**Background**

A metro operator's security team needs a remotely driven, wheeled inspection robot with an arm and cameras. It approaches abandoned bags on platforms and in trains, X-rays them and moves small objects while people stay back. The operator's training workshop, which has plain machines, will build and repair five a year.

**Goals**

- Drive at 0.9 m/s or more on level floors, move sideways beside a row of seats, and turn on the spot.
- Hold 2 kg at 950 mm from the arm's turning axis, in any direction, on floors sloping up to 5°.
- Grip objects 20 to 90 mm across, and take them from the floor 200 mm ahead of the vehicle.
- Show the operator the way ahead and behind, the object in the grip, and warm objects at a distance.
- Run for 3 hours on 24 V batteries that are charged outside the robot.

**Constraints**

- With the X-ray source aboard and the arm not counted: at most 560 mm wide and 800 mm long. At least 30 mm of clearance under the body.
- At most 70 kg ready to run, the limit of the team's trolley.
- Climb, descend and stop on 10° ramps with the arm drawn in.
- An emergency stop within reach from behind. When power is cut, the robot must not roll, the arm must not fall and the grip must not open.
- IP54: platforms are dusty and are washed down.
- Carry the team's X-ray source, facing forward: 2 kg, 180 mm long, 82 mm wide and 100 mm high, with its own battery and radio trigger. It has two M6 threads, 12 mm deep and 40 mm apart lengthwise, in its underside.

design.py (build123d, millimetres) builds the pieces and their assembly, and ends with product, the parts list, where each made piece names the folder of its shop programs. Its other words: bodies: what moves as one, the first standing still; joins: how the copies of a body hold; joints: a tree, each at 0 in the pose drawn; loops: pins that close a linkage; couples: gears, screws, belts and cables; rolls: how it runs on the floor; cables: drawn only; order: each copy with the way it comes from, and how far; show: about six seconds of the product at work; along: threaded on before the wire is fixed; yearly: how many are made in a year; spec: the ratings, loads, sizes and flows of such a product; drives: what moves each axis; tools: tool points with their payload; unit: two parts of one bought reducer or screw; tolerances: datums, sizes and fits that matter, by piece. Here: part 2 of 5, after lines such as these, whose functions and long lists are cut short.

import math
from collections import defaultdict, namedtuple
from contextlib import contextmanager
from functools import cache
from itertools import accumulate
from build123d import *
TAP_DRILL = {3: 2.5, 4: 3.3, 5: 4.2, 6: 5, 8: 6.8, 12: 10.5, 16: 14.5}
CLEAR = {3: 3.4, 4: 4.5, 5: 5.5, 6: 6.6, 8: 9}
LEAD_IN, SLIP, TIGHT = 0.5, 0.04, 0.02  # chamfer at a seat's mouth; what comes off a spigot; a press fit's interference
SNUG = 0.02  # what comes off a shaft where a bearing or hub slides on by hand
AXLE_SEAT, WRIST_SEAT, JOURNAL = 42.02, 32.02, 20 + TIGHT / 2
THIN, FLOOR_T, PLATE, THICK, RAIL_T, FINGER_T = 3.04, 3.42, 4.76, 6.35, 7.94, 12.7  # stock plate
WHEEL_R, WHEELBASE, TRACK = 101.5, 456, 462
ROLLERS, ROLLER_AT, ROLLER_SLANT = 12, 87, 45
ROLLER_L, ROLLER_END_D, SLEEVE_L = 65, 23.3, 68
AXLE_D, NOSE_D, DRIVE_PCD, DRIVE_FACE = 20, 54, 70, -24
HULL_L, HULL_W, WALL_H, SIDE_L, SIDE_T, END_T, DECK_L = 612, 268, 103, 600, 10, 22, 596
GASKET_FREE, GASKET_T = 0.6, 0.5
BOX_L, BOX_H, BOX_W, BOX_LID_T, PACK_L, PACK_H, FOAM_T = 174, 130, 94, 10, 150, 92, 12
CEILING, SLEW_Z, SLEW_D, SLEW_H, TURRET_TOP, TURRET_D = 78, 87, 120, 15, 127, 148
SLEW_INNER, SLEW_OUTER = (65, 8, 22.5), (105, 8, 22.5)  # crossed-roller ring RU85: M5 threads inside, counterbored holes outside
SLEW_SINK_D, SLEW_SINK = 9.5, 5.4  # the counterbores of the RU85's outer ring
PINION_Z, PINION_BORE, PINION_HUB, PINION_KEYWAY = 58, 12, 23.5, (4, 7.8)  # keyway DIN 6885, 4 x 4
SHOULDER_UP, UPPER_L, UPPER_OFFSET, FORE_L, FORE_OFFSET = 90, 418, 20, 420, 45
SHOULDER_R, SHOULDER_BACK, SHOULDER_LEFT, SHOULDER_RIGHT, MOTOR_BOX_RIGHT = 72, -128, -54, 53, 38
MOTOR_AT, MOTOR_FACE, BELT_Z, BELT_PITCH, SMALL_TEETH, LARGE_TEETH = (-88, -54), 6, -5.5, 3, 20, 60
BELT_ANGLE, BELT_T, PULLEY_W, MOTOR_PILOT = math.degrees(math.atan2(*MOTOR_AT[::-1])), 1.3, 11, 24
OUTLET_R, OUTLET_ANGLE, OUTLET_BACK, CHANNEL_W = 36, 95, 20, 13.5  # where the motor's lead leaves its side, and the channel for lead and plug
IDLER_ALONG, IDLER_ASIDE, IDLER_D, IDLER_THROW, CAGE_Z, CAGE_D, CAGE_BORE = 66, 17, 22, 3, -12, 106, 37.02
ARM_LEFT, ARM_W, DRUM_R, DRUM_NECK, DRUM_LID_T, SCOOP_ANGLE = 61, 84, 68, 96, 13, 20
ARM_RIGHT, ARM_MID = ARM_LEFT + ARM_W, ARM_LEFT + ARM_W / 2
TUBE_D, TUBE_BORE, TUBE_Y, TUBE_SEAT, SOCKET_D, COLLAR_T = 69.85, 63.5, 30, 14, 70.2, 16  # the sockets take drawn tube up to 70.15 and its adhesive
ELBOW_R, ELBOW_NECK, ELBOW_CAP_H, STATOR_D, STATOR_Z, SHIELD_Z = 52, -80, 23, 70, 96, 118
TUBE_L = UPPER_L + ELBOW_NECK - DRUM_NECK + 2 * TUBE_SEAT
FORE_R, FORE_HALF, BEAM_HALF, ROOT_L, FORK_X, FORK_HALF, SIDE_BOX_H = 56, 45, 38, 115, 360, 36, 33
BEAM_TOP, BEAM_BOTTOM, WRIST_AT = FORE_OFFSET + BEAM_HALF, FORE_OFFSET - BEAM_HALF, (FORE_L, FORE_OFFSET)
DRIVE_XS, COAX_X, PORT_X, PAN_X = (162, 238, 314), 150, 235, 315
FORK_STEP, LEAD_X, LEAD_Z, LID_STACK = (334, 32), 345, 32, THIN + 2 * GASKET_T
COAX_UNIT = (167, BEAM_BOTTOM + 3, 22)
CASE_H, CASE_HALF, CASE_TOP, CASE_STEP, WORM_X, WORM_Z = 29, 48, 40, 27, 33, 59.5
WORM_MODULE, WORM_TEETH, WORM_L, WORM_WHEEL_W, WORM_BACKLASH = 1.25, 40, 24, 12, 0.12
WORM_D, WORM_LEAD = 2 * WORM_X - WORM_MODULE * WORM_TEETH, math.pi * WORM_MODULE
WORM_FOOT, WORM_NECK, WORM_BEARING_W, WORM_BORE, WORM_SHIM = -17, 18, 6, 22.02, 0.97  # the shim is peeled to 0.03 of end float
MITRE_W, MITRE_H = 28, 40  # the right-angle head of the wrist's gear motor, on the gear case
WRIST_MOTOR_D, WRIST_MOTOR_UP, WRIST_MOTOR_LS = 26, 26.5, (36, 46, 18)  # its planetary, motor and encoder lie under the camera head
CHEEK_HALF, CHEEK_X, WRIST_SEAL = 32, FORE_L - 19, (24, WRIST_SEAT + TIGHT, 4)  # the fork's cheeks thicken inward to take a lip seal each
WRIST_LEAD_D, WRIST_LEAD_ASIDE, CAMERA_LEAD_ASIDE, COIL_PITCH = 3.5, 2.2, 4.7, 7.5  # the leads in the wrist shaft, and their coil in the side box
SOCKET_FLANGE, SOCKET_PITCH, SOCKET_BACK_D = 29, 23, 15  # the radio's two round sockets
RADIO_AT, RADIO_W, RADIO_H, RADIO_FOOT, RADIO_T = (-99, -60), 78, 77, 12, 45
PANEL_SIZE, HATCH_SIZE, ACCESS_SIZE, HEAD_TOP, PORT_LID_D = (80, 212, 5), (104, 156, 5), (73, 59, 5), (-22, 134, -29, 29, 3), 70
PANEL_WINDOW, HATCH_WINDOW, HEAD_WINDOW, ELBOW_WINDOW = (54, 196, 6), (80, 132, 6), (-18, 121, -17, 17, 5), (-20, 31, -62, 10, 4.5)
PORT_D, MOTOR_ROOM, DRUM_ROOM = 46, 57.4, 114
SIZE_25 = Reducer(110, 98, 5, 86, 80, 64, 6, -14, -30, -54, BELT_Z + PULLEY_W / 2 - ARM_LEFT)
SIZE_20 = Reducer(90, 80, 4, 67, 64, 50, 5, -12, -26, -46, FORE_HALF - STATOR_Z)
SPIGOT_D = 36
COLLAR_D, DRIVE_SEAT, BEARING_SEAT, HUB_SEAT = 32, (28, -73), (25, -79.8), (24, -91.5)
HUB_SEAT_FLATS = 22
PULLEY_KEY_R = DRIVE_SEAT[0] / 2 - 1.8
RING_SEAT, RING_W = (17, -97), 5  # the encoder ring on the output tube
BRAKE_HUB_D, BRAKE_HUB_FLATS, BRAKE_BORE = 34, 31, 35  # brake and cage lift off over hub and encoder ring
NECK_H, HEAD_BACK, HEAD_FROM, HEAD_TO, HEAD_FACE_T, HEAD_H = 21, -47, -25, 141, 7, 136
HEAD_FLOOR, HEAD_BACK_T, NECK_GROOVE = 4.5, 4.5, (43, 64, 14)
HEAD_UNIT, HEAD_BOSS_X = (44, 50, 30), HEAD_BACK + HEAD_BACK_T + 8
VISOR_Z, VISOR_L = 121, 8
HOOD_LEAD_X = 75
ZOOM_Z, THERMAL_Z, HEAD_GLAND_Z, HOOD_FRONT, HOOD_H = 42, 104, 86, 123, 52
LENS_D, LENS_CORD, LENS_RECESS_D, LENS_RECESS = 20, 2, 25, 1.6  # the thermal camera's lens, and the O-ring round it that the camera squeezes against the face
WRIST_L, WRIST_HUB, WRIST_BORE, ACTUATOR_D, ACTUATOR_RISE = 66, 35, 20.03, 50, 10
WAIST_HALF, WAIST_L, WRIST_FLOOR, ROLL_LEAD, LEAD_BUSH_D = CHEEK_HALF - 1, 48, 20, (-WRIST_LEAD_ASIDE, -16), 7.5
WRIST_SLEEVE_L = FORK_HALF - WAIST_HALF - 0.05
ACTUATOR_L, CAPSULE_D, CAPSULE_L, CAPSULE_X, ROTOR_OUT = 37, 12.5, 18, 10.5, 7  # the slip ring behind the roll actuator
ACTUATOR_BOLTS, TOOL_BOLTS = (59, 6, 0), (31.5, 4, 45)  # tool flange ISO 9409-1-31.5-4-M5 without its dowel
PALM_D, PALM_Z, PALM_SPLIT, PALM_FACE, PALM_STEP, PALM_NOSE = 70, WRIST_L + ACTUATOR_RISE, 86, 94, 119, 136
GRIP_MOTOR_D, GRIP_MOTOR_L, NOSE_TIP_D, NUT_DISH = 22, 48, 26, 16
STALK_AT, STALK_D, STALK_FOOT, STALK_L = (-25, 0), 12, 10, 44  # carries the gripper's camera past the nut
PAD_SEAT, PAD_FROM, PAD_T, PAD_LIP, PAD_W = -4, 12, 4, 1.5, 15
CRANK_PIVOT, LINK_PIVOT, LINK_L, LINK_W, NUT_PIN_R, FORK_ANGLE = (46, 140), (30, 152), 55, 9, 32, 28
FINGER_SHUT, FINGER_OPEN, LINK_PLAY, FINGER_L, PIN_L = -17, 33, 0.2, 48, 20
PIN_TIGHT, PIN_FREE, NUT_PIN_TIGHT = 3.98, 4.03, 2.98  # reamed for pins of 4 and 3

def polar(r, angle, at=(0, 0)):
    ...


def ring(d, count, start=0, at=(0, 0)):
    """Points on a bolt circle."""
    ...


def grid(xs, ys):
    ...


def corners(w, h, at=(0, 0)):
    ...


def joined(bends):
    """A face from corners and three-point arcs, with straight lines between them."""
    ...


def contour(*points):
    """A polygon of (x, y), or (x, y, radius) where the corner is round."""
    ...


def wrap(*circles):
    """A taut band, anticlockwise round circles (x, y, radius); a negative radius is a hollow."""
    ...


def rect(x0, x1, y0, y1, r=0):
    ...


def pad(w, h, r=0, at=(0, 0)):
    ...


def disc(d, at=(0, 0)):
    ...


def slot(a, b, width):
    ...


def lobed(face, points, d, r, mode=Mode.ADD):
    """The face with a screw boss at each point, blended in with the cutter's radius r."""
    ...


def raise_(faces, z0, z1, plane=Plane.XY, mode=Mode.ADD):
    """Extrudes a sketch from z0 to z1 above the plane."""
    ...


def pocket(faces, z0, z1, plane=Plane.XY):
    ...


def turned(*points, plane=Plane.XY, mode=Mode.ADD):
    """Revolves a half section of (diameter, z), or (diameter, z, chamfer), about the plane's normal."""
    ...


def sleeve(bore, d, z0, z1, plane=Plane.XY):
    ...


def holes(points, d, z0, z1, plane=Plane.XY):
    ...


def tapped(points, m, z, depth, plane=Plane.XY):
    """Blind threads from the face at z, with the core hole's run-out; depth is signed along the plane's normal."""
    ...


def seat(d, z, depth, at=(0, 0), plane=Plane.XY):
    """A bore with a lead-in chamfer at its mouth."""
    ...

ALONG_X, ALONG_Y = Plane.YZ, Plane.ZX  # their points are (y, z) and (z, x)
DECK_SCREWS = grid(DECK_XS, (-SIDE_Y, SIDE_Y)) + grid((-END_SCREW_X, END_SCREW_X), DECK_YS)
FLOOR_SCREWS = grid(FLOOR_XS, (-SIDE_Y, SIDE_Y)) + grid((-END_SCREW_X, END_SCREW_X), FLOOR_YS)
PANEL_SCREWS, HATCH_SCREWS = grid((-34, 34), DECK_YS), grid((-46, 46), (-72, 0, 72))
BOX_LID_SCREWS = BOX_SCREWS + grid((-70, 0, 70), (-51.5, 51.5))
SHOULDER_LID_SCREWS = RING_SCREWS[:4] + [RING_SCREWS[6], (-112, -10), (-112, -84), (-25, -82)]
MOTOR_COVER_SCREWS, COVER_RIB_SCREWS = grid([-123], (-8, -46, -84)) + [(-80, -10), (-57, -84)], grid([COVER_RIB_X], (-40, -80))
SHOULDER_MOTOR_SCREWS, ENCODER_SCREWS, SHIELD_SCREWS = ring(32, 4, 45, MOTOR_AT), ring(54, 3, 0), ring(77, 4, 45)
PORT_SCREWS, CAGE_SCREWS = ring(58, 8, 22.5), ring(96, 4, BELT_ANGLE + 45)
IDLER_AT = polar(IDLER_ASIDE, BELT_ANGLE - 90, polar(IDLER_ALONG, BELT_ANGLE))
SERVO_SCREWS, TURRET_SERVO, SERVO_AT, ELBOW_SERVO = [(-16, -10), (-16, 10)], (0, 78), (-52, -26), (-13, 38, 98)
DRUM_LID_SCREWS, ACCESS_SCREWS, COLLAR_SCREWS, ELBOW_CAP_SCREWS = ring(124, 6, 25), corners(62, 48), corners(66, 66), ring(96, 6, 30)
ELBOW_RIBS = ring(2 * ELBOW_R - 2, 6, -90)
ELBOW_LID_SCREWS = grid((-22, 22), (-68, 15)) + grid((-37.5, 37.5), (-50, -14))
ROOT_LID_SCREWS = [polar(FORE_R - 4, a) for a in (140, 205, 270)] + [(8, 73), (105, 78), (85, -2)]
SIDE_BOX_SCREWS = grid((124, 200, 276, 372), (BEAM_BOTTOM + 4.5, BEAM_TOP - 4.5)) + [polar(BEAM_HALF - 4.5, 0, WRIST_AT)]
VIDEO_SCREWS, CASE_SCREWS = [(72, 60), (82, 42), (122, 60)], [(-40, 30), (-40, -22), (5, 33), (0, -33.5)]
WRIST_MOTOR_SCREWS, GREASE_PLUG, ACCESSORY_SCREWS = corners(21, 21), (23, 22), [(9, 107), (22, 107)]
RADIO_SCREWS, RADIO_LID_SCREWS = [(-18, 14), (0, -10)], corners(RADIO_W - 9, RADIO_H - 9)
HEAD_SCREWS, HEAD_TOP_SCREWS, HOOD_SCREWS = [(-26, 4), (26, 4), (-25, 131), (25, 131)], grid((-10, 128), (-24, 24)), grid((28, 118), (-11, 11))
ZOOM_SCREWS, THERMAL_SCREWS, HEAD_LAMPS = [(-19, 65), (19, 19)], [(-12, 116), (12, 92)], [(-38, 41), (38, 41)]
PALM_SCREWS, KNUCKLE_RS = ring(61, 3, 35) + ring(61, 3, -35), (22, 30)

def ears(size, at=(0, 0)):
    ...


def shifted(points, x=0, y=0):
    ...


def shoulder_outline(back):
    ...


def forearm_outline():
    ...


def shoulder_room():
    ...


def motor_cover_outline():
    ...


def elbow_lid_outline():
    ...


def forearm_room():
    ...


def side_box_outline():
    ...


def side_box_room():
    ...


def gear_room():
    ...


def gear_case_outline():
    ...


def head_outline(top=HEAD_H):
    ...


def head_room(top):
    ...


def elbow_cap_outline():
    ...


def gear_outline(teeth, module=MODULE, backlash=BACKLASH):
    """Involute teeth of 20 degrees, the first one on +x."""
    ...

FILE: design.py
# ---------------------------------------------------------------- upper arm and elbow
SCOOP = Plane(Pos(9, DRUM_R + 0.3, ARM_MID) * Rot(0, 0, -SCOOP_ANGLE) * ALONG_Y.location)


@cache
def make_arm_drum():
    top, bottom = TUBE_Y + ARM_W / 2, TUBE_Y - ARM_W / 2
    with BuildPart() as p:
        raise_(wrap((0, 0, DRUM_R), (82, bottom - 16, -16), (DRUM_NECK, bottom, 0), (DRUM_NECK, top, 0)), ARM_LEFT, ARM_RIGHT)
        pocket(rect(ARM_MID - 34, ARM_MID + 34, -10, 82, 3.5), DRUM_R + 0.3, top, ALONG_Y)
        pocket(rect(-20, 20, -10, 46, 6.5), 0, 30, SCOOP)
        pocket(contour((40, 64, 3.5), (84, -2, 3.5), (84, 64, 3.5)), ARM_RIGHT - 2, ARM_RIGHT)
        holes([(0, 0)], DRUM_ROOM, ARM_LEFT + 8, ARM_RIGHT)
        seat(SPIGOT_D, ARM_LEFT, 8)
        holes(ring(SIZE_25.out_pcd, 8), CLEAR[SIZE_25.out_m], ARM_LEFT, ARM_LEFT + 8)
        tapped(DRUM_LID_SCREWS, 4, ARM_RIGHT, -9)
        seat(SOCKET_D, DRUM_NECK, -TUBE_SEAT, (TUBE_Y, ARM_MID), ALONG_X)
        holes([(TUBE_Y - 6, ARM_MID)], 44, 25, DRUM_NECK, ALONG_X)
        holes([(TUBE_Y, ARM_MID)], 64, 62, DRUM_NECK, ALONG_X)
        tapped(shifted(COLLAR_SCREWS, TUBE_Y, ARM_MID), 5, DRUM_NECK, -11, ALONG_X)
    return p.part


@cache
def make_drum_lid():
    with BuildPart() as p:
        turned((44, 4), (DRUM_ROOM, 4), (DRUM_ROOM, GASKET_T), (2 * DRUM_R, GASKET_T), (2 * DRUM_R, DRUM_LID_T, 2), (44, DRUM_LID_T))
        pocket(pad(78, 64, 7), DRUM_LID_T - 4 - GASKET_T, DRUM_LID_T)
        holes(DRUM_LID_SCREWS, CLEAR[4], 0, DRUM_LID_T)
        holes(ACCESS_SCREWS, 3, 0, DRUM_LID_T)
    return p.part


@cache
def make_access_plate():
    with BuildPart() as p:
        raise_(pad(*ACCESS_SIZE), 0, THIN)
        holes(ACCESS_SCREWS, CLEAR[3], 0, THIN)
    return p.part


@cache
def make_tube_collar():
    with BuildPart() as p:
        raise_(pad(ARM_W, ARM_W, 6), 0, COLLAR_T)
        chamfer(p.edges().group_by(Axis.Z)[-1], 2)
        seat(SOCKET_D, COLLAR_T, -COLLAR_T)
        holes(COLLAR_SCREWS, CLEAR[5], 0, COLLAR_T)
        holes([(COLLAR_T / 2, 0)], 6 - TIGHT, -ARM_W / 2, ARM_W / 2, ALONG_Y)
    return p.part


@cache
def make_arm_tube():
    pin = TUBE_SEAT + COLLAR_T / 2
    with BuildPart() as p:
        sleeve(TUBE_BORE, TUBE_D, 0.3, TUBE_L - 0.3)
        holes([(pin, 0), (TUBE_L - pin, 0)], 6, -TUBE_D, TUBE_D, ALONG_Y)
    return p.part


@cache
def make_elbow_housing():
    tube_y, wall = TUBE_Y - UPPER_OFFSET, FORE_HALF - SIZE_20.flange_to
    bottom = tube_y - ARM_W / 2
    outline = wrap((0, 0, ELBOW_R), (19, ELBOW_R - 3, 3), (ELBOW_NECK, ELBOW_R, 0), (ELBOW_NECK, bottom, 0), (-52, bottom - 14, -14))
    outline = lobed(outline, ELBOW_RIBS[:3], 10, 6.5)
    with BuildPart() as p:
        raise_(outline, ARM_LEFT, ARM_RIGHT)
        raise_(disc(2 * ELBOW_R - 2), FORE_HALF + 2, ARM_LEFT)
        seat(SIZE_20.d + 2, FORE_HALF + 2, 5)
        holes([(0, 0)], SIZE_20.d + 0.6, FORE_HALF + 7, wall)
        seat(STATOR_D, SHIELD_Z, STATOR_Z - SHIELD_Z)  # the stator stops on the step
        seat(SIZE_20.pilot, wall, STATOR_Z - wall)
        seat(84, ARM_RIGHT, SHIELD_Z - ARM_RIGHT)
        pocket(Pos(ARM_MID, 0) * rect(*ELBOW_WINDOW), 38, ELBOW_R, ALONG_Y)
        pocket(rect(88, 112, -62, -37, 7), 20, 38, ALONG_Y)
        seat(SOCKET_D, ELBOW_NECK, TUBE_SEAT, (tube_y, ARM_MID), ALONG_X)
        holes([(tube_y, ARM_MID)], 62, ELBOW_NECK, -48, ALONG_X)
        tapped(ring(SIZE_20.pcd, 8, 22.5), SIZE_20.m, wall, 7.5)
        tapped(SHIELD_SCREWS, 3, SHIELD_Z, -9)
        tapped([(ELBOW_SERVO[2] + y, ELBOW_SERVO[0] + x) for x, y in SERVO_SCREWS], 3, ELBOW_SERVO[1], -6, ALONG_Y)
        tapped(ELBOW_CAP_SCREWS, 3, ARM_RIGHT, -8)
        tapped(shifted(ELBOW_LID_SCREWS, ARM_MID), 3, ELBOW_R, -6, ALONG_Y)
        tapped(shifted(COLLAR_SCREWS, tube_y, ARM_MID), 5, ELBOW_NECK, 11, ALONG_X)
    return p.part


@cache
def make_elbow_lid():
    with BuildPart() as p:
        raise_(elbow_lid_outline(), 0, THIN)
        holes(ELBOW_LID_SCREWS, CLEAR[3], 0, THIN)
    return p.part


@cache
def make_elbow_cap():
    outline = elbow_cap_outline()
    with BuildPart() as p:
        raise_(outline, GASKET_T, ELBOW_CAP_H)
        chamfer(p.edges().group_by(Axis.Z)[-1], 1)
        holes([(0, 0)], 86, 0, ELBOW_CAP_H - 3)
        holes(ELBOW_CAP_SCREWS, CLEAR[3], 0, ELBOW_CAP_H)
    return p.part


@cache
def make_bearing_shield():
    with BuildPart() as p:
        turned((37 - TIGHT, 0, 0.5), (84 - SLIP, 0, 0.5), (84 - SLIP, 8, 0.5), (33, 8), (33, 7), (37 - TIGHT, 7))  # bearing 6805
        pocket(rect(-16, 10, 29, 50, 4.5), 0, 8)  # for the trunk and the motor's leads
        holes(SHIELD_SCREWS, CLEAR[3], 0, 8)
        holes(ENCODER_SCREWS, 3, 0, 8)
    return p.part


# ---------------------------------------------------------------- forearm and wrist
@cache
def make_forearm():
    room = forearm_room()
    gap = [(FORK_HALF, FORK_X, 10), (FORK_HALF, CHEEK_X - 7, 10), (CHEEK_HALF, CHEEK_X, 0), (CHEEK_HALF, FORE_L + 60, 0)]
    with BuildPart() as p:
        raise_(forearm_outline(), -FORE_HALF, FORE_HALF)
        pocket(room, -FORE_HALF, FORE_HALF - 5)
        pocket(rect(140, FORK_STEP[0] - 5, BEAM_BOTTOM + 11, BEAM_TOP - 11, 10), 0, FORE_HALF - 2.5)
        pocket(rect(FORK_X + 6, FORE_L - 20, BEAM_BOTTOM + 11, BEAM_TOP - 11, 10), -FORE_HALF, 5.5 - FORE_HALF)
        pocket(contour(*gap, *[(-z, x, r) for z, x, r in reversed(gap)]), 0, BEAM_TOP, ALONG_Y)
        pocket(rect(-FORK_HALF, FORK_HALF, FORK_STEP[0], FORK_X + 25, 10), 0, FORK_STEP[1], ALONG_Y)  # lets the hand fold back
        pocket(rect(-33, 33, -5, 98, 3.5), 77.5, BEAM_TOP, ALONG_Y)
        seat(SPIGOT_D, FORE_HALF, -5)
        holes(ring(SIZE_20.out_pcd, 8), CLEAR[SIZE_20.out_m], 0, FORE_HALF)
        holes(VIDEO_SCREWS, CLEAR[4], 0, FORE_HALF)
        holes([(LEAD_Z, LEAD_X)], 6.6, BEAM_TOP - 10, BEAM_TOP, ALONG_Y)
        holes([WRIST_AT], 28, -FORE_HALF, FORE_HALF)
        seat(WRIST_SEAT, FORE_HALF, CHEEK_HALF - FORE_HALF, WRIST_AT)  # bearings 6804, with a seal inboard of each
        holes([WRIST_AT], WRIST_SEAT, -FORK_HALF - 7, 0)
        holes(shifted(CASE_SCREWS, *WRIST_AT), 3, CHEEK_HALF, FORE_HALF)
        tapped(ROOT_LID_SCREWS + SIDE_BOX_SCREWS, 3, -FORE_HALF, 8)
        seat(ACTUATOR_D, BEAM_TOP, -9, (0, PAN_X), ALONG_Y)
        holes(ring(*ACTUATOR_BOLTS, (0, PAN_X)), 3, BEAM_TOP - 10, BEAM_TOP, ALONG_Y)
        holes([(0, PORT_X)], PORT_D, BEAM_TOP - 10, BEAM_TOP, ALONG_Y)
        holes(shifted(PORT_SCREWS, 0, PORT_X), 3, BEAM_TOP - 10, BEAM_TOP, ALONG_Y)
        holes([(0, COAX_X)], 8, BEAM_TOP - 5, BEAM_TOP, ALONG_Y)
        holes([(COAX_UNIT[2], COAX_UNIT[0] + k) for k in (-8, 8)], CLEAR[3], BEAM_BOTTOM, COAX_UNIT[1], ALONG_Y)
        tapped(ACCESSORY_SCREWS, 3, BEAM_TOP, -7, ALONG_Y)
    return p.part


@cache
def make_forearm_lid():
    window = side_box_room()
    with BuildPart() as p:
        raise_(forearm_outline(), 0, THIN)
        pocket(window, 0, THIN)
        holes(ROOT_LID_SCREWS + SIDE_BOX_SCREWS, CLEAR[3], 0, THIN)
    return p.part


@cache
def make_port_lid():
    with BuildPart() as p:
        raise_(disc(PORT_LID_D), 0, THIN)
        holes(PORT_SCREWS, CLEAR[3], 0, THIN)
    return p.part


@cache
def make_side_box():
    room = side_box_room()
    with BuildPart() as p:
        raise_(side_box_outline(), -SIDE_BOX_H, -LID_STACK)
        chamfer(p.edges().group_by(Axis.Z)[0], 1)
        pocket(room, 2 - SIDE_BOX_H, 0)
        holes(SIDE_BOX_SCREWS, CLEAR[3], -SIDE_BOX_H, 0)
        holes([(-15, x + k) for x in DRIVE_XS for k in (-8, 8)], CLEAR[3], BEAM_TOP - 3, BEAM_TOP, ALONG_Y)
    return p.part


@cache
def make_gear_case():
    worm, floor = (WORM_Z - FORE_HALF, WORM_X), WORM_FOOT - WORM_BEARING_W
    with BuildPart() as p:
        raise_(gear_case_outline(), 0, CASE_H)
        turned((0, 0), (32 - SLIP, 0), (32 - SLIP, -2, 0.3), (0, -2))
        pocket(gear_room(), 3, CASE_H)
        holes([(0, 0)], 28, -2, 3)
        holes(CASE_SCREWS, CLEAR[3], 0, CASE_H)
        seat(WORM_BORE, CASE_STEP, floor - CASE_STEP, worm, ALONG_Y)  # a sliding fit for two bearings 7900
        holes([worm], 15.5, floor - 1, floor, ALONG_Y)
        holes([GREASE_PLUG], 4, -CASE_HALF, -34, ALONG_X)
        tapped(shifted(WRIST_MOTOR_SCREWS, *worm), 3, CASE_STEP, -6, ALONG_Y)
    return p.part


@cache
def make_gear_lid():
    with BuildPart() as p:
        raise_(gear_case_outline(), 0, THIN)
        holes(CASE_SCREWS, CLEAR[3], 0, THIN)
    return p.part


@cache
def make_wrist_body():
    half = FORK_HALF - 1
    flank = [(-16, WRIST_HUB / 2, 12), (8, WRIST_HUB / 2, 10), (19, 29, 5), (54, half, 5), (WRIST_L, half, 0)]
    with BuildPart() as p:
        raise_(contour(*[(x, -y, r) for x, y, r in flank], *flank[::-1]), -half, half)
        pocket((pad(80, 80) - disc(2 * half - 1)).face(), 24, WRIST_L, ALONG_X)
        for z in (-half, WAIST_HALF):  # where it passes between the cheeks
            pocket(rect(-20, WAIST_L, -40, 40), z, z + half - WAIST_HALF)
        seat(WRIST_BORE, WAIST_HALF, -2 * WAIST_HALF)
        seat(ACTUATOR_D, WRIST_L, WRIST_FLOOR - WRIST_L, (0, 0), ALONG_X)
        holes([(0, 0)], CAPSULE_D, 0, WRIST_FLOOR, ALONG_X)
        holes([ROLL_LEAD], LEAD_BUSH_D, 0, WRIST_FLOOR, ALONG_X)
        tapped(ring(*ACTUATOR_BOLTS), 3, WRIST_L, -8, ALONG_X)
        holes([(24, 0)], 6 - TIGHT, -30, 30, ALONG_Y)
    return p.part


@cache
def make_wrist_shaft():
    with BuildPart() as p:
        turned((0, 42), (13, 42), (13, -FORE_HALF, 1), (JOURNAL, -FORE_HALF, 0.5), (JOURNAL, 49, 0.5), (15 - SLIP, 49), (15 - SLIP, 65, 0.5), (0, 65))
        tapped([(0, 0)], 5, 65, -10)
        holes([(0, -1)], 11, 0, 11, ALONG_X)
        holes([ROLL_LEAD], LEAD_BUSH_D, 0, 11, ALONG_X)
        holes([(24, 0)], 6, -11, 11, ALONG_Y)
        pocket(slot((0, 54), (0, 61), 5), 4.5, 8, ALONG_X)  # keyway DIN 6885, 5 x 5 x 12
    return p.part


@cache
def make_wrist_spacer():  # the seal's lip runs on it
    d = WRIST_SEAL[0]
    with BuildPart() as p:
        turned((20.1, 0), (d, 0, 0.3), (d, WRIST_SLEEVE_L, 0.3), (20.1, WRIST_SLEEVE_L, 0.3))
    return p.part


# ---------------------------------------------------------------- gripper
FINGER_EYE = (CRANK_PIVOT[0] - LINK_PIVOT[0], CRANK_PIVOT[1] - LINK_PIVOT[1])

def nut_z(angle):
    """Where the nut stands when the links lean out by this angle."""
    return CRANK_PIVOT[1] - (CRANK_PIVOT[0] - NUT_PIN_R) * math.tan(math.radians(FORK_ANGLE - angle))


@cache
def make_palm_plate():
    with BuildPart() as p:
        turned((13, PALM_Z - 2), (20 - SLIP, PALM_Z - 2, 0.5), (20 - SLIP, PALM_Z), (PALM_D, PALM_Z, 1), (PALM_D, PALM_SPLIT, 0.5), (54, PALM_SPLIT, 0.5), (54, PALM_Z + 4), (13, PALM_Z + 4, 1))
        holes(ring(*TOOL_BOLTS), CLEAR[5], PALM_Z, PALM_SPLIT)
        holes(PALM_SCREWS, 3, PALM_Z, PALM_SPLIT)
    return p.part


@cache
def make_palm():
    knuckles, bore = [h for r in KNUCKLE_RS for h in ring(2 * r, 3)], GRIP_MOTOR_D + 0.2
    with BuildPart() as p:
        turned((bore, PALM_SPLIT, 0.5), (PALM_D, PALM_SPLIT, 0.5), (PALM_D, PALM_FACE, 0.5), (34, PALM_FACE), (34, PALM_STEP, 2), (NOSE_TIP_D, PALM_STEP), (NOSE_TIP_D, PALM_NOSE, 1),
               (9, PALM_NOSE, 0.3), (9, PALM_NOSE - 3), (bore, PALM_NOSE - 3))
        holes(PALM_SCREWS + knuckles, CLEAR[3], PALM_SPLIT, PALM_FACE)
        holes(knuckles, 6.2, PALM_SPLIT, PALM_SPLIT + 3.5)
        holes(ring(17, 2, 90), CLEAR[3], PALM_NOSE - 3, PALM_NOSE)
        holes([STALK_AT], STALK_FOOT, PALM_SPLIT, PALM_FACE)
    return p.part


@cache
def make_camera_stalk():
    foot = PALM_SPLIT - PALM_FACE + 0.5
    with BuildPart() as p:
        turned((TAP_DRILL[8], foot), (STALK_FOOT - SLIP, foot, 0.5), (STALK_FOOT - SLIP, 0), (STALK_D, 0), (STALK_D, STALK_L, 0.3), (TAP_DRILL[8], STALK_L))
        holes([(0, 0)], 8, STALK_L - 11, STALK_L)
    return p.part


@cache
def make_knuckle():
    with BuildPart() as p:
        raise_(contour((18, PALM_FACE), (35, PALM_FACE), (52, 114, 8), (52, 146, 6), (34, 158, 6), (24.5, 158, 5), (24.5, 146.5, 5), (37, 146.5, 2), (37, 119, 2), (18, 114, 2)), 0, FINGER_T)
        holes([CRANK_PIVOT, LINK_PIVOT], PIN_FREE, 0, FINGER_T)
        tapped(grid([FINGER_T / 2], KNUCKLE_RS), 3, PALM_FACE, 9, ALONG_Y)
    return p.part


@cache
def make_crank():
    fork = 180 + FORK_ANGLE
    with BuildPart() as p:
        raise_([slot((0, 0), (0, LINK_L), LINK_W), slot((0, 0), polar(20.5, fork), LINK_W)], 0, THIN)
        pocket(slot(polar(13.5, fork), polar(20.5, fork), 3.2), 0, THIN)
        holes([(0, 0), (0, LINK_L)], PIN_TIGHT, 0, THIN)
    return p.part


@cache
def make_finger_link():
    with BuildPart() as p:
        raise_(slot((0, 0), (0, LINK_L), LINK_W), 0, THIN)
        holes([(0, 0), (0, LINK_L)], PIN_TIGHT, 0, THIN)
    return p.part


@cache
def make_finger():
    with BuildPart() as p:
        raise_(contour((PAD_SEAT, FINGER_L), (PAD_SEAT, PAD_FROM - 3, 7), (-9, -1, 5), (16, -22, 6), (26, -11, 6), (11, 14, 10), (8, FINGER_L, 3)), 0, FINGER_T)
        holes([(0, 0), FINGER_EYE], PIN_FREE, 0, FINGER_T)
    return p.part


@cache
def make_finger_pad():
    """Wider than its finger, so that a pipe held aslant meets only rubber, and with a lip at the tip."""
    face = PAD_SEAT - PAD_T
    with BuildPart() as p:
        raise_(contour((PAD_SEAT, PAD_FROM), (PAD_SEAT, FINGER_L), (face - PAD_LIP, FINGER_L), (face - PAD_LIP, FINGER_L - 3), (face, FINGER_L - 6), (face, PAD_FROM)), 0, PAD_W)
    return p.part


@cache
def make_grip_nut():
    """Dished, so that the palm's nose with the motor enters it."""
    half, reach, top, cup = FINGER_T / 2, NUT_PIN_R + 3.5, 4 + NUT_DISH, NOSE_TIP_D + 8
    with BuildPart() as p:
        with BuildSketch(Plane.XY.offset(-4)) as spider:
            Circle(cup / 2)
            with PolarLocations(reach / 2, 3):
                Rectangle(reach, FINGER_T)
            fillet([v for v in spider.vertices() if math.hypot(v.X, v.Y) < reach], 6.5)
        extrude(amount=8)
        raise_(disc(cup), 4, top)
        holes([(0, 0)], NOSE_TIP_D + 2, -4, NUT_DISH - 4)
        holes([(0, 0)], 6, -4, top)
        for a in (0, 120, 240):
            holes([(0, NUT_PIN_R)], NUT_PIN_TIGHT, -half, half, Plane(Rot(0, 0, a) * ALONG_Y.location))
    return p.part


# ---------------------------------------------------------------- camera head
@cache
def make_head_neck():
    hub, skirt, depth = NECK_GROOVE
    with BuildPart() as p:
        turned((14, -2), (20 - SLIP, -2, 0.5), (20 - SLIP, 0), (hub, 0), (hub, depth), (skirt, depth), (skirt, 0), (70, 0, 1), (70, NECK_H, 5), (14, NECK_H, 0.5))
        holes(ring(*TOOL_BOLTS), CLEAR[5], 0, NECK_H)
    return p.part


@cache
def make_head_body():
    with BuildPart() as p:
        raise_(head_outline(), HEAD_FROM + GASKET_T, HEAD_TO - GASKET_T, ALONG_X)
        pocket(head_room(HEAD_H - 6), HEAD_FROM, HEAD_TO, ALONG_X)
        pocket(rect(*HEAD_WINDOW), HEAD_H - 7, HEAD_H)
        for y, low, high in ((52, 30, 44), (30, 89, 101)):
            pocket(rect(low, high, 0, 132, 4), y - 0.8, y, ALONG_Y)
            pocket(rect(low, high, 0, 132, 4), -y, 0.8 - y, ALONG_Y)
        holes(ring(*TOOL_BOLTS), CLEAR[5], 0, 8)
        tapped(HEAD_SCREWS, 3, HEAD_FROM, 7, ALONG_X)
        tapped(HEAD_SCREWS, 3, HEAD_TO, -7, ALONG_X)
        tapped(HEAD_TOP_SCREWS, 3, HEAD_H, -5.3)
    return p.part


@cache
def make_head_back():
    bosses = [(y, ZOOM_Z) for _, y in ears(HEAD_UNIT)]
    with BuildPart() as p:
        raise_(head_outline(), HEAD_BACK, HEAD_FROM, ALONG_X)
        pocket(contour((112, HEAD_BACK), (HEAD_H, HEAD_FROM - 3), (HEAD_H, HEAD_BACK)), -40, 40, ALONG_Y)
        pocket(head_room(106), HEAD_BACK + HEAD_BACK_T, HEAD_FROM, ALONG_X)
        raise_([disc(9, at) for at in bosses], HEAD_BACK + HEAD_BACK_T, HEAD_BOSS_X, ALONG_X)
        tapped(bosses, 3, HEAD_BOSS_X, -6.5, ALONG_X)
        pocket(contour((-36, 9, 24), (36, 9, 24), (36, 50, 8), (-36, 50, 8)), HEAD_BACK, HEAD_BACK + 2, ALONG_X)
        holes([(0, HEAD_GLAND_Z)], 12, HEAD_BACK, HEAD_FROM, ALONG_X)
        holes(HEAD_SCREWS, CLEAR[3], HEAD_BACK, HEAD_FROM, ALONG_X)
        holes(HEAD_SCREWS, 6.2, HEAD_BACK, HEAD_FROM - 4, ALONG_X)
    return p.part


@cache
def make_head_face():
    with BuildPart() as p:
        raise_(head_outline(), 0, HEAD_FACE_T + VISOR_L)
        pocket(rect(-HEAD_H, HEAD_H, 0, VISOR_Z), HEAD_FACE_T, HEAD_FACE_T + VISOR_L)
        holes([(0, ZOOM_Z)], 36, 0, HEAD_FACE_T)
        seat(42.2, HEAD_FACE_T, -3, (0, ZOOM_Z))
        holes([(0, THERMAL_Z)], LENS_D + 0.5, 0, HEAD_FACE_T)
        holes([(0, THERMAL_Z)], LENS_RECESS_D, 0, LENS_RECESS)
        holes(HEAD_LAMPS, 12, 0, HEAD_FACE_T)
        holes(HEAD_SCREWS + ZOOM_SCREWS + THERMAL_SCREWS, CLEAR[3], 0, HEAD_FACE_T)
        holes(HEAD_SCREWS + ZOOM_SCREWS + THERMAL_SCREWS, 6.2, 4, HEAD_FACE_T + VISOR_L)
    return p.part


@cache
def make_head_top():
    with BuildPart() as p:
        raise_(rect(*HEAD_TOP), 0, THIN)
        holes(HEAD_TOP_SCREWS + HOOD_SCREWS, CLEAR[3], 0, THIN)
        holes([(HOOD_LEAD_X, 0)], 13, 0, THIN)
    return p.part


@cache
def make_head_hood():
    with BuildPart() as p:
        raise_(contour((0, 19), (4, 19), (36, 51, 6.5), (HOOD_H, 51, 1), (HOOD_H, HOOD_FRONT, 1), (0, HOOD_FRONT)), -28, 28, ALONG_Y)
        for back, top in ((33, 14), (44, 25), (54, HOOD_H - 2.5)):
            pocket(rect(back, HOOD_FRONT - 9, -25.5, 25.5, 6.5), 0, top)
        holes([(0, 30)], 16, HOOD_FRONT - 16, HOOD_FRONT, ALONG_X)
        tapped(HOOD_SCREWS, 3, 0, 6)
    return p.part


# ---------------------------------------------------------------- gaskets, squeezed by a sixth
def gasket(outline, openings, screws, m):
    with BuildPart() as p:
        raise_(outline, 0, GASKET_FREE)
        pocket(openings, 0, GASKET_FREE)
        holes(screws, CLEAR[m], 0, GASKET_FREE)
    return p.part


@cache
def make_floor_gasket():
    return gasket(pad(DECK_L, HULL_W, 3), pad(HULL_L - 2 * END_T, HULL_W - 2 * SIDE_T, 2), FLOOR_SCREWS, 4)


@cache
def make_deck_gasket():
    return gasket(pad(DECK_L, HULL_W, 3), pad(HULL_L - 2 * END_T, HULL_W - 2 * SIDE_T, 2), DECK_SCREWS, 4)


@cache
def make_panel_gasket():
    return gasket(pad(*PANEL_SIZE), pad(*PANEL_WINDOW), PANEL_SCREWS, 4)


@cache
def make_hatch_gasket():
    return gasket(pad(*HATCH_SIZE), pad(*HATCH_WINDOW), HATCH_SCREWS, 4)


@cache
def make_battery_gasket():
    return gasket(pad(BOX_L, 113, 3), pad(PACK_L, PACK_H, 10), BOX_LID_SCREWS, 4)


@cache
def make_shoulder_gasket():
    return gasket(shoulder_outline(SHOULDER_BACK + 8), shoulder_room(), SHOULDER_LID_SCREWS, 4)


@cache
def make_motor_gasket():
    return gasket(motor_cover_outline(), disc(MOTOR_ROOM, MOTOR_AT), MOTOR_COVER_SCREWS, 3)


@cache
def make_radio_gasket():
    return gasket(pad(RADIO_W, RADIO_H, 3), pad(RADIO_W - 12, RADIO_H - 12, 7), RADIO_LID_SCREWS, 3)


@cache
def make_drum_gasket():
    return gasket(disc(2 * DRUM_R), disc(DRUM_ROOM), DRUM_LID_SCREWS, 4)


@cache
def make_access_gasket():
    return gasket(pad(*ACCESS_SIZE), disc(PORT_D), ACCESS_SCREWS, 3)


@cache
def make_elbow_lid_gasket():
    return gasket(elbow_lid_outline(), rect(*ELBOW_WINDOW), ELBOW_LID_SCREWS, 3)


@cache
def make_elbow_cap_gasket():
    return gasket(elbow_cap_outline(), disc(86), ELBOW_CAP_SCREWS, 3)


@cache
def make_forearm_gasket():
    return gasket(forearm_outline(), [forearm_room(), disc(36, WRIST_AT)], ROOT_LID_SCREWS + SIDE_BOX_SCREWS, 3)


@cache
def make_side_box_gasket():
    return gasket(side_box_outline(), side_box_room(), SIDE_BOX_SCREWS, 3)


@cache
def make_port_gasket():
    return gasket(disc(PORT_LID_D), disc(PORT_D), PORT_SCREWS, 3)


@cache
def make_gear_gasket():
    return gasket(gear_case_outline(), gear_room(), CASE_SCREWS, 3)


@cache
def make_head_end_gasket():
    return gasket(head_outline(), head_room(HEAD_H - 6), HEAD_SCREWS, 3)


@cache
def make_head_top_gasket():
    return gasket(rect(*HEAD_TOP), rect(*HEAD_WINDOW), HEAD_TOP_SCREWS, 3)


# ---------------------------------------------------------------- standard parts
HEX_KEY = {3: 2.5, 4: 3, 5: 4, 6: 5, 8: 6}
BEARINGS = {"6004": (20, 27, 42, 12), "6804": (20, 23.8, 32, 7), "6805": (25, 28.8, 37, 7), "7900": (10, 13.8, 22, WORM_BEARING_W)}  # bore, inner ring, outside, width


def hexagon(flats):
    return contour(*ring(flats / math.cos(math.radians(30)), 6))


@cache
def revolved(*points):
    with BuildPart() as p:
        turned(*points)
    return p.part


def plain_ring(bore, d, width):
    return revolved((bore, 0), (d, 0), (d, width), (bore, width))


@cache
def make_cap_screw(m, length):
    head = {3: 5.5, 4: 7, 5: 8.5, 6: 10, 8: 13}[m]
    with BuildPart() as p:
        turned((0, -length), (m, -length), (m, 0), (head, 0), (head, m, m / 10), (0, m))
        pocket(hexagon(HEX_KEY[m]), m / 2, m)
    return p.part


@cache
def make_button_screw(m, length):
    with BuildPart() as p:
        turned((0, -length), (m, -length), (m, 0), (1.9 * m, 0), (1.9 * m, 0.1 * m), (1.5 * m, 0.35 * m), (0.8 * m, 0.55 * m), (0, 0.55 * m))
        pocket(hexagon(m / 2 + 0.5), 0.2 * m, m)
    return p.part


@cache
def thin_nut(m, flats):
    with BuildPart() as p:
        raise_(hexagon(flats), 0, 3)
        holes([(0, 0)], m, 0, 3)
    return p.part


def make_panel_nut():
    return thin_nut(12, 15)


def make_socket_nut():
    return thin_nut(16, 19)


def make_grommet():
    return revolved((3, -6), (6.8, -6, 0.5), (6.8, 0), (10, 0), (10, 1.5, 0.5), (3, 1.5))


def make_lead_bush():  # lines the roll actuator's way through the wrist's body and shaft
    d = LEAD_BUSH_D + 0.2
    return revolved((6, -14), (d, -14, 0.4), (d, 0), (10, 0), (10, 1), (6, 1, 0.5))


def make_cable_bush():
    return revolved((10.5, -6), (13.04, -6, 0.5), (13.04, 0), (16, 0), (16, 1), (10.5, 1, 0.6))


@cache
def make_lead_grip():
    with BuildPart() as p:
        turned((0, -8), (13.4, -8, 0.5), (13.4, 0), (16, 0), (16, 1), (0, 1))
        holes(ring(2 * WRIST_LEAD_ASIDE, 2, 90), WRIST_LEAD_D, -8, 1)
        holes([(0, -CAMERA_LEAD_ASIDE)], 1, -8, 1)
    return p.part


@cache
def make_lock_nut():
    with BuildPart() as p:
        raise_(hexagon(8), 0, 4.7)
        raise_(disc(7.4), 4.7, 6.2)
        holes([(0, 0)], 5, 0, 6.2)
    return p.part


def make_pin(d, length):
    return revolved((0, 0), (d, 0, d / 10), (d, length, d / 10), (0, length))


def make_bearing(name, which):
    bore, split, d, width = BEARINGS[name]
    if name in ("7900", "6805"):
        seat_d, race, mid = (bore, split, width / 2) if which == "inner" else (d, split + 0.1, width / 2)
        return revolved((seat_d, 0), (race, 0), (race, mid - 1), (race + 4, mid - 1), (race + 4, mid + 1), (race, mid + 1), (race, width), (seat_d, width))
    return plain_ring(bore, split, width) if which == "inner" else plain_ring(split + 0.1, d, width)


@cache
def make_key(width, length):
    with BuildPart() as p:
        raise_(slot((0, (width - length) / 2), (0, (length - width) / 2), width), 0, width, ALONG_X)
    return p.part


@cache
def make_spacer(length):
    with BuildPart() as p:
        raise_(hexagon(5.5), 0, length)
        raise_(disc(3), -4, 0)
        holes([(0, 0)], 3, length - 7, length)
    return p.part


def make_axle_seal():
    return plain_ring(25, AXLE_SEAT + TIGHT, 7)


def make_turret_seal():
    return plain_ring(SLEW_D, 130, 7)


def make_shoulder_seal():
    return plain_ring(SIZE_25.out_d, 92, 4.5)


def make_elbow_seal():
    return plain_ring(SIZE_20.out_d, 92, 4.5)


def make_wrist_seal():
    return plain_ring(*WRIST_SEAL)


@cache
def make_lens_seal():
    with BuildPart() as p:
        Torus((LENS_D + LENS_CORD) / 2, LENS_CORD / 2)
    return p.part


def make_axle_washer():
    return plain_ring(8.4, 25, 4)


def make_wrist_washer():
    return plain_ring(5.3, 20, 1.5)


@cache
def make_gland():
    with BuildPart() as p:
        turned((0, -8), (12, -8), (12, 5.5), (16.7, 5.5), (16.7, 16), (12, 22), (0, 22))
        raise_(hexagon(15), 0, 3.5)
        holes([(0, 0)], 6.5, -8, 22)
    return p.part


# ---------------------------------------------------------------- bought drive units
@cache
def make_roller():
    end, half = ROLLER_END_D / 2, ROLLER_L / 2
    with BuildPart() as p:
        revolve(Plane.XZ * joined([[Vector(4.05, -half)], [Vector(end, -half), Vector(WHEEL_R - ROLLER_AT, 0), Vector(end, half)], [Vector(4.05, half)]]), Axis.Z)
    return p.part


def make_roller_sleeve():
    end, collar = SLEEVE_L / 2, ROLLER_L / 2 + 0.1
    return revolved((5.1, -end), (13, -end), (13, -collar), (8, -collar), (8, collar), (13, collar), (13, end), (5.1, end))


@cache
def make_wheel_motor():
    with BuildPart() as p:
        turned((0, -96), (50, -96, 2), (50, -78), (58, -78, 1), (58, -48), (52, -48), (52, 0), (50 - SLIP, 0), (50 - SLIP, 2.5, 0.5), (12.1, 2.5), (12.1, -20), (0, -20))
        raise_(pad(60, 60, 4), -8, 0)
        holes([(0, 0)], 12.1, -8, 0)
        holes(ring(DRIVE_PCD, 4, 45), CLEAR[5], -8, 0)
    return p.part


@cache
def flatted_shaft(d, z0, z1, flat, flat_from):
    with BuildPart() as p:
        turned((0, z0), (d, z0), (d, z1, 0.5), (0, z1))
        pocket(rect(flat, d, -d, d), flat_from, z1)
    return p.part


@cache
def keyed_shaft(d, z0, z1, key, key_from, key_l):
    with BuildPart() as p:
        turned((0, z0), (d - SLIP, z0), (d - SLIP, z1, 0.5), (0, z1))
        raise_(rect(0, d / 2 + 0.4 * key, -key / 2, key / 2), key_from, key_from + key_l)
    return p.part


def make_wheel_motor_shaft():
    return keyed_shaft(12, -19.9, 19, 4, 4, 12)


@cache
def can_motor(d, length, pilot, shaft, m, screws):
    with BuildPart() as p:
        turned((0, -length), (d, -length, 1), (d, 0), (pilot - SLIP, 0), (pilot - SLIP, 2, 0.3), (shaft + 0.1, 2), (shaft + 0.1, -15), (0, -15))
        holes(screws, m, -8, 0)
    return p.part


def make_turret_motor():
    return can_motor(42, 112, 25, PINION_BORE, 4, tuple(ring(35, 4, 45)))


def make_turret_motor_shaft():
    return keyed_shaft(PINION_BORE, -14.9, 29, PINION_KEYWAY[0], 7, 20)


@cache
def make_shoulder_motor():
    can = can_motor(56, 40, MOTOR_PILOT, 8, 3, tuple(ring(32, 4, 45)))
    with BuildPart() as p:
        add(can)
        raise_(slot(polar(24, -OUTLET_ANGLE), polar(OUTLET_R, -OUTLET_ANGLE), 10), -OUTLET_BACK - 10, -OUTLET_BACK)
    return p.part


def make_shoulder_motor_shaft():
    return flatted_shaft(8 - SLIP, -14.9, 19, 3.5, 6)


def make_grip_motor():
    return can_motor(GRIP_MOTOR_D, GRIP_MOTOR_L, 9, 6, 3, tuple(ring(17, 2, 90)))


def make_grip_screw():
    return revolved((0, -14.9), (6, -14.9), (6, 30, 0.5), (0, 30))


@cache
def make_wrist_motor():
    """Mitre head, planetary, motor and encoder."""
    d, (planetary, motor, encoder) = WRIST_MOTOR_D, accumulate(WRIST_MOTOR_LS)
    with BuildPart() as p:
        raise_(pad(MITRE_W, MITRE_W, 2), 0, MITRE_H)
        pocket((pad(MITRE_W + 1, MITRE_W + 1) - pad(MITRE_W - 1, MITRE_W - 1, 1.5)).face(), MITRE_H - 6, MITRE_H - 5.5)  # the seam under its cap
        turned((0, -2), (d, -2), (d, planetary, 0.3), (d - 1, planetary), (d - 1, motor), (d, motor, 0.3), (d, encoder, 1), (0, encoder),
               plane=Plane((0, -MITRE_W / 2, WRIST_MOTOR_UP), z_dir=(0, -1, 0)))
        raise_(disc(22 - SLIP), -2, 0)
        holes([(0, 0)], 6.1, -2, 15)
        holes([(0, 0)], 15, -2, -1.5)
        holes(WRIST_MOTOR_SCREWS, CLEAR[3], 0, MITRE_H)
        holes(WRIST_MOTOR_SCREWS, 6, MITRE_H - 5, MITRE_H)
    return p.part


def make_wrist_motor_shaft():
    return flatted_shaft(6 - SLIP, -14.9, 14, 2.5, 2)


@cache
def make_worm():
    """One right-hand start, with a lead angle of 4.5 degrees."""
    journal, collar, foot, top = 10 + TIGHT / 2, 12.6, WORM_FOOT - WORM_BEARING_W + 0.2, WORM_NECK + WORM_BEARING_W - 0.2
    tip, turns = WORM_D + 2 * WORM_MODULE, math.ceil(WORM_L / 2 / WORM_LEAD + 0.5)
    flank = [(WORM_D / 2 + rise, WORM_LEAD / 4 + rise * math.tan(math.radians(20))) for rise in (-1.2 * WORM_MODULE, 1.2 * WORM_MODULE)]
    gap = Plane.XZ * contour(*flank, *[(r, -z) for r, z in reversed(flank)])
    groove = Solid.sweep(gap, Edge.make_helix(WORM_LEAD, WORM_LEAD, WORM_D / 2), is_frenet=True)
    with BuildPart() as p:
        turned((0, foot), (10 - SNUG, foot, 0.3), (10 - SNUG, WORM_FOOT), (collar, WORM_FOOT), (collar, -WORM_L / 2), (tip, -WORM_L / 2), (tip, WORM_L / 2), (collar, WORM_L / 2),
               (collar, WORM_NECK), (journal, WORM_NECK), (journal, top, 0.3), (0, top))
        for k in range(-turns, turns):
            add(Pos(0, 0, k * WORM_LEAD) * groove, mode=Mode.SUBTRACT)
        pocket((disc(6) - rect(-6, -2.5, -6, 6)).face(), 12.5, top)
    return p.part


@cache
def make_worm_wheel():  # its teeth are drawn without their throat
    half, teeth = WORM_WHEEL_W / 2, gear_outline(WORM_TEETH, WORM_MODULE, WORM_BACKLASH)
    twist = math.degrees(WORM_WHEEL_W / WORM_D / WORM_TEETH)
    with BuildPart() as p:
        loft([Pos(0, 0, side * half) * Rot(0, 0, side * twist) * teeth for side in (-1, 1)], ruled=True)
        raise_(disc(26), -10.5, -half)
        seat(15, -10.5, 10.5 + half)
        pocket(rect(0, 9.8, -2.5, 2.5), -10.5, half)
    return p.part


def make_worm_shim():
    return plain_ring(18, 21.9, WORM_SHIM)


@cache
def make_slew_ring_outer():
    with BuildPart() as p:
        turned((93, 0), (SLEW_D, 0, 0.5), (SLEW_D, SLEW_H, 0.5), (93, SLEW_H), (93, 13), (85.1, 13), (85.1, 10.5), (91.1, 7.5), (85.1, 4.5), (85.1, 2), (93, 2))
        holes(ring(*SLEW_OUTER), CLEAR[5], 0, SLEW_H)
        holes(ring(*SLEW_OUTER), SLEW_SINK_D, SLEW_H - SLEW_SINK, SLEW_H)
    return p.part


@cache
def make_slew_ring_inner():
    with BuildPart() as p:
        turned((55, 0, 0.5), (77, 0), (77, 2), (85, 2), (85, 4.5), (91, 7.5), (85, 10.5), (85, 13), (77, 13), (77, SLEW_H), (55, SLEW_H, 0.5))
        holes(ring(*SLEW_INNER), 5, 0, SLEW_H)
    return p.part


@cache
def make_circular_spline(r):
    """The reducer's case, with the outer race of its crossed rollers."""
    race, bore, cup = (r.flange_from + r.flange_to) / 2, r.out_d + 0.1, r.pilot - 16
    with BuildPart() as p:
        turned((bore, r.flange_from), (r.d, r.flange_from, 0.5), (r.d, r.flange_to, 0.5), (r.pilot - SLIP, r.flange_to), (r.pilot - SLIP, r.length, 0.5), (COLLAR_D + 0.1, r.length),
               (COLLAR_D + 0.1, r.length + 4), (cup + 0.2, r.length + 4), (cup + 0.2, r.flange_to + 2), (bore, r.flange_to + 2), (bore, race - 3), (bore + 6, race), (bore, race + 3))
        holes(ring(r.pcd, 8, 22.5), CLEAR[r.m], r.flange_to, r.flange_from)
    return p.part


@cache
def make_flexspline(r):
    """The output flange with its cup and the tube that guards the cables."""
    race, back, cup = (r.flange_from + r.flange_to) / 2, r.flange_to + 2.5, r.pilot - 16
    seat_d, end = RING_SEAT
    with BuildPart() as p:
        turned((15, 3, 1), (SPIGOT_D - SLIP, 3, 0.5), (SPIGOT_D - SLIP, 0), (r.out_d, 0, 0.5), (r.out_d, race + 3), (r.out_d + 6, race), (r.out_d, race - 3), (r.out_d, back), (cup, back),
               (cup, r.length + 5), (cup - 2, r.length + 5), (cup - 2, back), (18, back), (18, end + RING_W), (seat_d, end + RING_W), (seat_d, end, 0.3), (15, end))
        holes(ring(r.out_pcd, 8), r.out_m, -12, 0)
    return p.part


@cache
def make_wave_generator(r):
    cam, steps = r.pilot - 18.2, [(COLLAR_D, r.collar, 0.3)]
    for d, end in (DRIVE_SEAT, BEARING_SEAT, HUB_SEAT):
        steps += [(d - SNUG, steps[-1][1]), (d - SNUG, end, 0.3)]
    flat = rect((HUB_SEAT_FLATS - SNUG) / 2, COLLAR_D / 2, -COLLAR_D / 2, COLLAR_D / 2)
    with BuildPart() as p:
        turned((19, r.length + 15), (cam, r.length + 15), (cam, r.length + 6), (COLLAR_D, r.length + 6), *steps, (19, HUB_SEAT[1]))
        pocket([flat, Rot(0, 0, 180) * flat], HUB_SEAT[1], BEARING_SEAT[1])
    return p.part


@cache
def make_keyed_wave_generator():
    at = BELT_Z - ARM_LEFT
    with BuildPart() as p:
        add(make_wave_generator(SIZE_25))
        pocket(slot((0, at - 3.5), (0, at + 3.5), 3), PULLEY_KEY_R, COLLAR_D / 2, ALONG_X)  # keyway DIN 6885, 3 x 3 x 10
    return p.part


def make_elbow_stator():
    return plain_ring(44, STATOR_D - SLIP, 18)


def make_elbow_rotor():
    return plain_ring(DRIVE_SEAT[0], 43, 18)


@cache
def make_brake():
    with BuildPart() as p:
        turned((BRAKE_BORE, 0), (62, 0), (62, 10), (BRAKE_BORE, 10), (BRAKE_BORE, 4.2), (47, 4.2), (47, 1.8), (BRAKE_BORE, 1.8))
        holes(ENCODER_SCREWS, CLEAR[3], 0, 10)
    return p.part


def brake_hub_outline(play=0):
    return (disc(BRAKE_HUB_D + play) & pad(BRAKE_HUB_FLATS + play, BRAKE_HUB_FLATS + play)).face()


@cache
def make_brake_disc():
    """It floats on the hub's four flats, and so finds its own air gap."""
    with BuildPart() as p:
        raise_(disc(46), 2, 4)
        pocket(brake_hub_outline(0.1), 2, 4)
    return p.part


@cache
def make_brake_hub():
    """Its round nose finds the shaft before the two flats in its bore do, and stops on the bearing's inner ring."""
    flat = rect(HUB_SEAT_FLATS / 2, HUB_SEAT[0] / 2 + 1, -6, 6)
    with BuildPart() as p:
        turned((HUB_SEAT[0], -1, 0.5), (DRIVE_SEAT[0], -1), (DRIVE_SEAT[0], 0.5), (BRAKE_HUB_D, 0.5), (BRAKE_HUB_D, 9, 1), (HUB_SEAT[0], 9))
        raise_([flat, Rot(0, 0, 180) * flat], 0.5, 9)
        raise_(pad(BRAKE_HUB_FLATS, BRAKE_HUB_FLATS), -1, 9, mode=Mode.INTERSECT)
    return p.part


@cache
def make_encoder():
    with BuildPart() as p:
        sleeve(30.4, 62, 0, 6)
        holes(ENCODER_SCREWS, CLEAR[3], 0, 6)
    return p.part


def make_encoder_ring():
    bore = RING_SEAT[0] - TIGHT
    return revolved((bore, 1), (30, 1), (30, 1 + RING_W), (bore, 1 + RING_W))


def pulley_d(teeth):  # pulleys and belt are drawn without their teeth
    return teeth * BELT_PITCH / math.pi - 0.76


@cache
def make_small_pulley():
    d, bore, half = pulley_d(SMALL_TEETH), 8, PULLEY_W / 2
    with BuildPart() as p:
        turned((bore, -half), (d + 4, -half), (d + 4, -4.7), (d, -4.7), (d, 4.7), (d + 4, 4.7), (d + 4, half), (bore, half))
        raise_(rect(3.5, 5, -3, 3), -half, half)
    return p.part


@cache
def make_large_pulley():  # the small pulley's flanges guide the belt
    d, bore, half = pulley_d(LARGE_TEETH), DRIVE_SEAT[0], PULLEY_W / 2
    with BuildPart() as p:
        turned((bore, -half), (d, -half, 0.5), (d, half, 0.5), (bore, half, 0.5))
        pocket(rect(0, PULLEY_KEY_R + 3.2, -1.5, 1.5), -half, half)
    return p.part

@cache
def make_belt():
    large, small = pulley_d(LARGE_TEETH) / 2, pulley_d(SMALL_TEETH) / 2
    with BuildPart() as p:
        raise_(wrap((0, 0, large + BELT_T), (*IDLER_AT, -IDLER_D / 2), (*MOTOR_AT, small + BELT_T)), -4.5, 4.5)
        pocket(wrap((0, 0, large), (*IDLER_AT, -IDLER_D / 2 - BELT_T), (*MOTOR_AT, small)), -4.5, 4.5)
    return p.part


@cache
def make_tensioner_hub():
    """Turned about its screw with a spanner, it takes up 3 of the belt's length."""
    with BuildPart() as p:
        turned((0, 0), (17, 0), (17, 0.9), (15, 0.9), (15, 12.1), (17, 12.1), (17, 13), (0, 13))
        raise_(hexagon(14), 13, 16)
        holes([(IDLER_THROW, 0)], CLEAR[4], 0, 16)
    return p.part


def make_tensioner_roller():
    return revolved((15.1, 1), (IDLER_D, 1, 0.5), (IDLER_D, 12, 0.5), (15.1, 12))


@cache
def make_actuator():
    with BuildPart() as p:
        turned((12.1, -ACTUATOR_L), (ACTUATOR_D - SLIP, -ACTUATOR_L, 1), (ACTUATOR_D - SLIP, 0), (68, 0), (68, 5, 0.5), (40.1, 5), (40.1, -3), (12.1, -3))
        holes(ring(*ACTUATOR_BOLTS), CLEAR[3], 0, 5)
    return p.part


@cache
def make_actuator_flange():
    with BuildPart() as p:
        turned((9, -ACTUATOR_L), (12, -ACTUATOR_L), (12, -2.9), (40, -2.9), (40, ACTUATOR_RISE, 0.5), (20, ACTUATOR_RISE, 0.5), (20, ACTUATOR_RISE - 3), (9, ACTUATOR_RISE - 3))
        holes(ring(*TOOL_BOLTS), 5, 0, ACTUATOR_RISE)
    return p.part


def make_slip_ring():
    """Its collar stops on the floor of the wrist body's bore."""
    d, collar = CAPSULE_D - SLIP, WRIST_FLOOR - CAPSULE_X
    return revolved((0, 0), (d, 0, 0.5), (d, collar), (16, collar), (16, collar + 1.5), (d, collar + 1.5), (d, CAPSULE_L), (5.1, CAPSULE_L), (5.1, 2), (0, 2))


def make_slip_ring_rotor():
    return revolved((0, 2.1), (5, 2.1), (5, CAPSULE_L + 0.5), (9 + TIGHT, CAPSULE_L + 0.5), (9 + TIGHT, CAPSULE_L + ROTOR_OUT, 1), (0, CAPSULE_L + ROTOR_OUT))


# ---------------------------------------------------------------- bought electrics
def barrel(m, length, *head):
    """A fitting that screws into a panel: its thread below z = 0, its head's (diameter, z) above."""
    return revolved((0, -length), (m, -length), (m, 0), (head[0][0], 0), *head, (0, head[-1][1]))


def make_lamp():
    return barrel(12, 16, (21, 8, 1), (16, 8), (16, 7))


def make_driving_camera():
    return barrel(12, 20, (16, 4, 0.5), (9, 4), (8, 3))


def make_grip_camera():
    return barrel(8, 8, (12, 16, 1), (7, 16), (6, 15))


def make_rangefinder():
    return barrel(16, 28, (22, 3, 1), (14, 3), (14, 2))


def make_push_button():
    return barrel(12, 24, (20, 4, 1), (14, 4), (14, 3), (12, 3), (12, 6, 1))


def make_stop_button():
    return barrel(22, 30, (28, 8, 1), (20, 8), (20, 18), (31, 18), (31, 31, 3))


def make_stop_nut():
    return plain_ring(22, 29, 5)


def make_tether_plug():
    return barrel(12, 10, (20, 18, 1), (17, 18), (17, 34), (12, 42))


def flanged_socket(*shell):
    """A round socket on a square flange; shell is the (diameter, z) of what stands on it."""
    with BuildPart() as p:
        turned((0, -8), (SOCKET_BACK_D, -8), (SOCKET_BACK_D, 1), (shell[0][0], 1), *shell, (0, shell[-1][1]))
        raise_(pad(SOCKET_FLANGE, SOCKET_FLANGE, 3), 0, 3)
        holes(corners(SOCKET_PITCH, SOCKET_PITCH), 3.2, 0, 3)
    return p.part


def make_radio_socket():
    return flanged_socket((22, 22, 0.5), (17, 22), (17, 8))


def make_radio_plug():
    return flanged_socket((22, 8), (25, 8), (25, 22, 1), (18, 22), (18, 32), (12, 38))


def make_breather():
    return barrel(8, 6, (14, 4, 0.5), (9, 4), (9, 11, 1))


def make_battery_vent():
    return barrel(16, 8, (21, 6, 1))


def make_stub_antenna():
    return barrel(8, 8, (13, 36, 2))


@cache
def make_mast_antenna():
    with BuildPart() as p:
        turned((0, -8), (12, -8), (12, 0), (18, 0), (18, 32, 2), (0, 32))
        turned((0, -2), (13.5, -2), (13.5, 330), (16, 330), (16, 337, 1), (0, 337), plane=Plane(Pos(0, 0, 30) * Rot(-2.5, 0, 0)))
    return p.part


@cache
def make_whip_antenna():
    with BuildPart() as p:
        turned((0, -10), (12, -10), (12, 0), (22, 0), (22, 44, 3), (8, 44), (8, 96), (0, 96))
        turned((0, -3), (15, -3, 1), (13, 108, 2), (0, 108), plane=Plane(Pos(0, 0, 95) * Rot(0, -10, 0)))
    return p.part
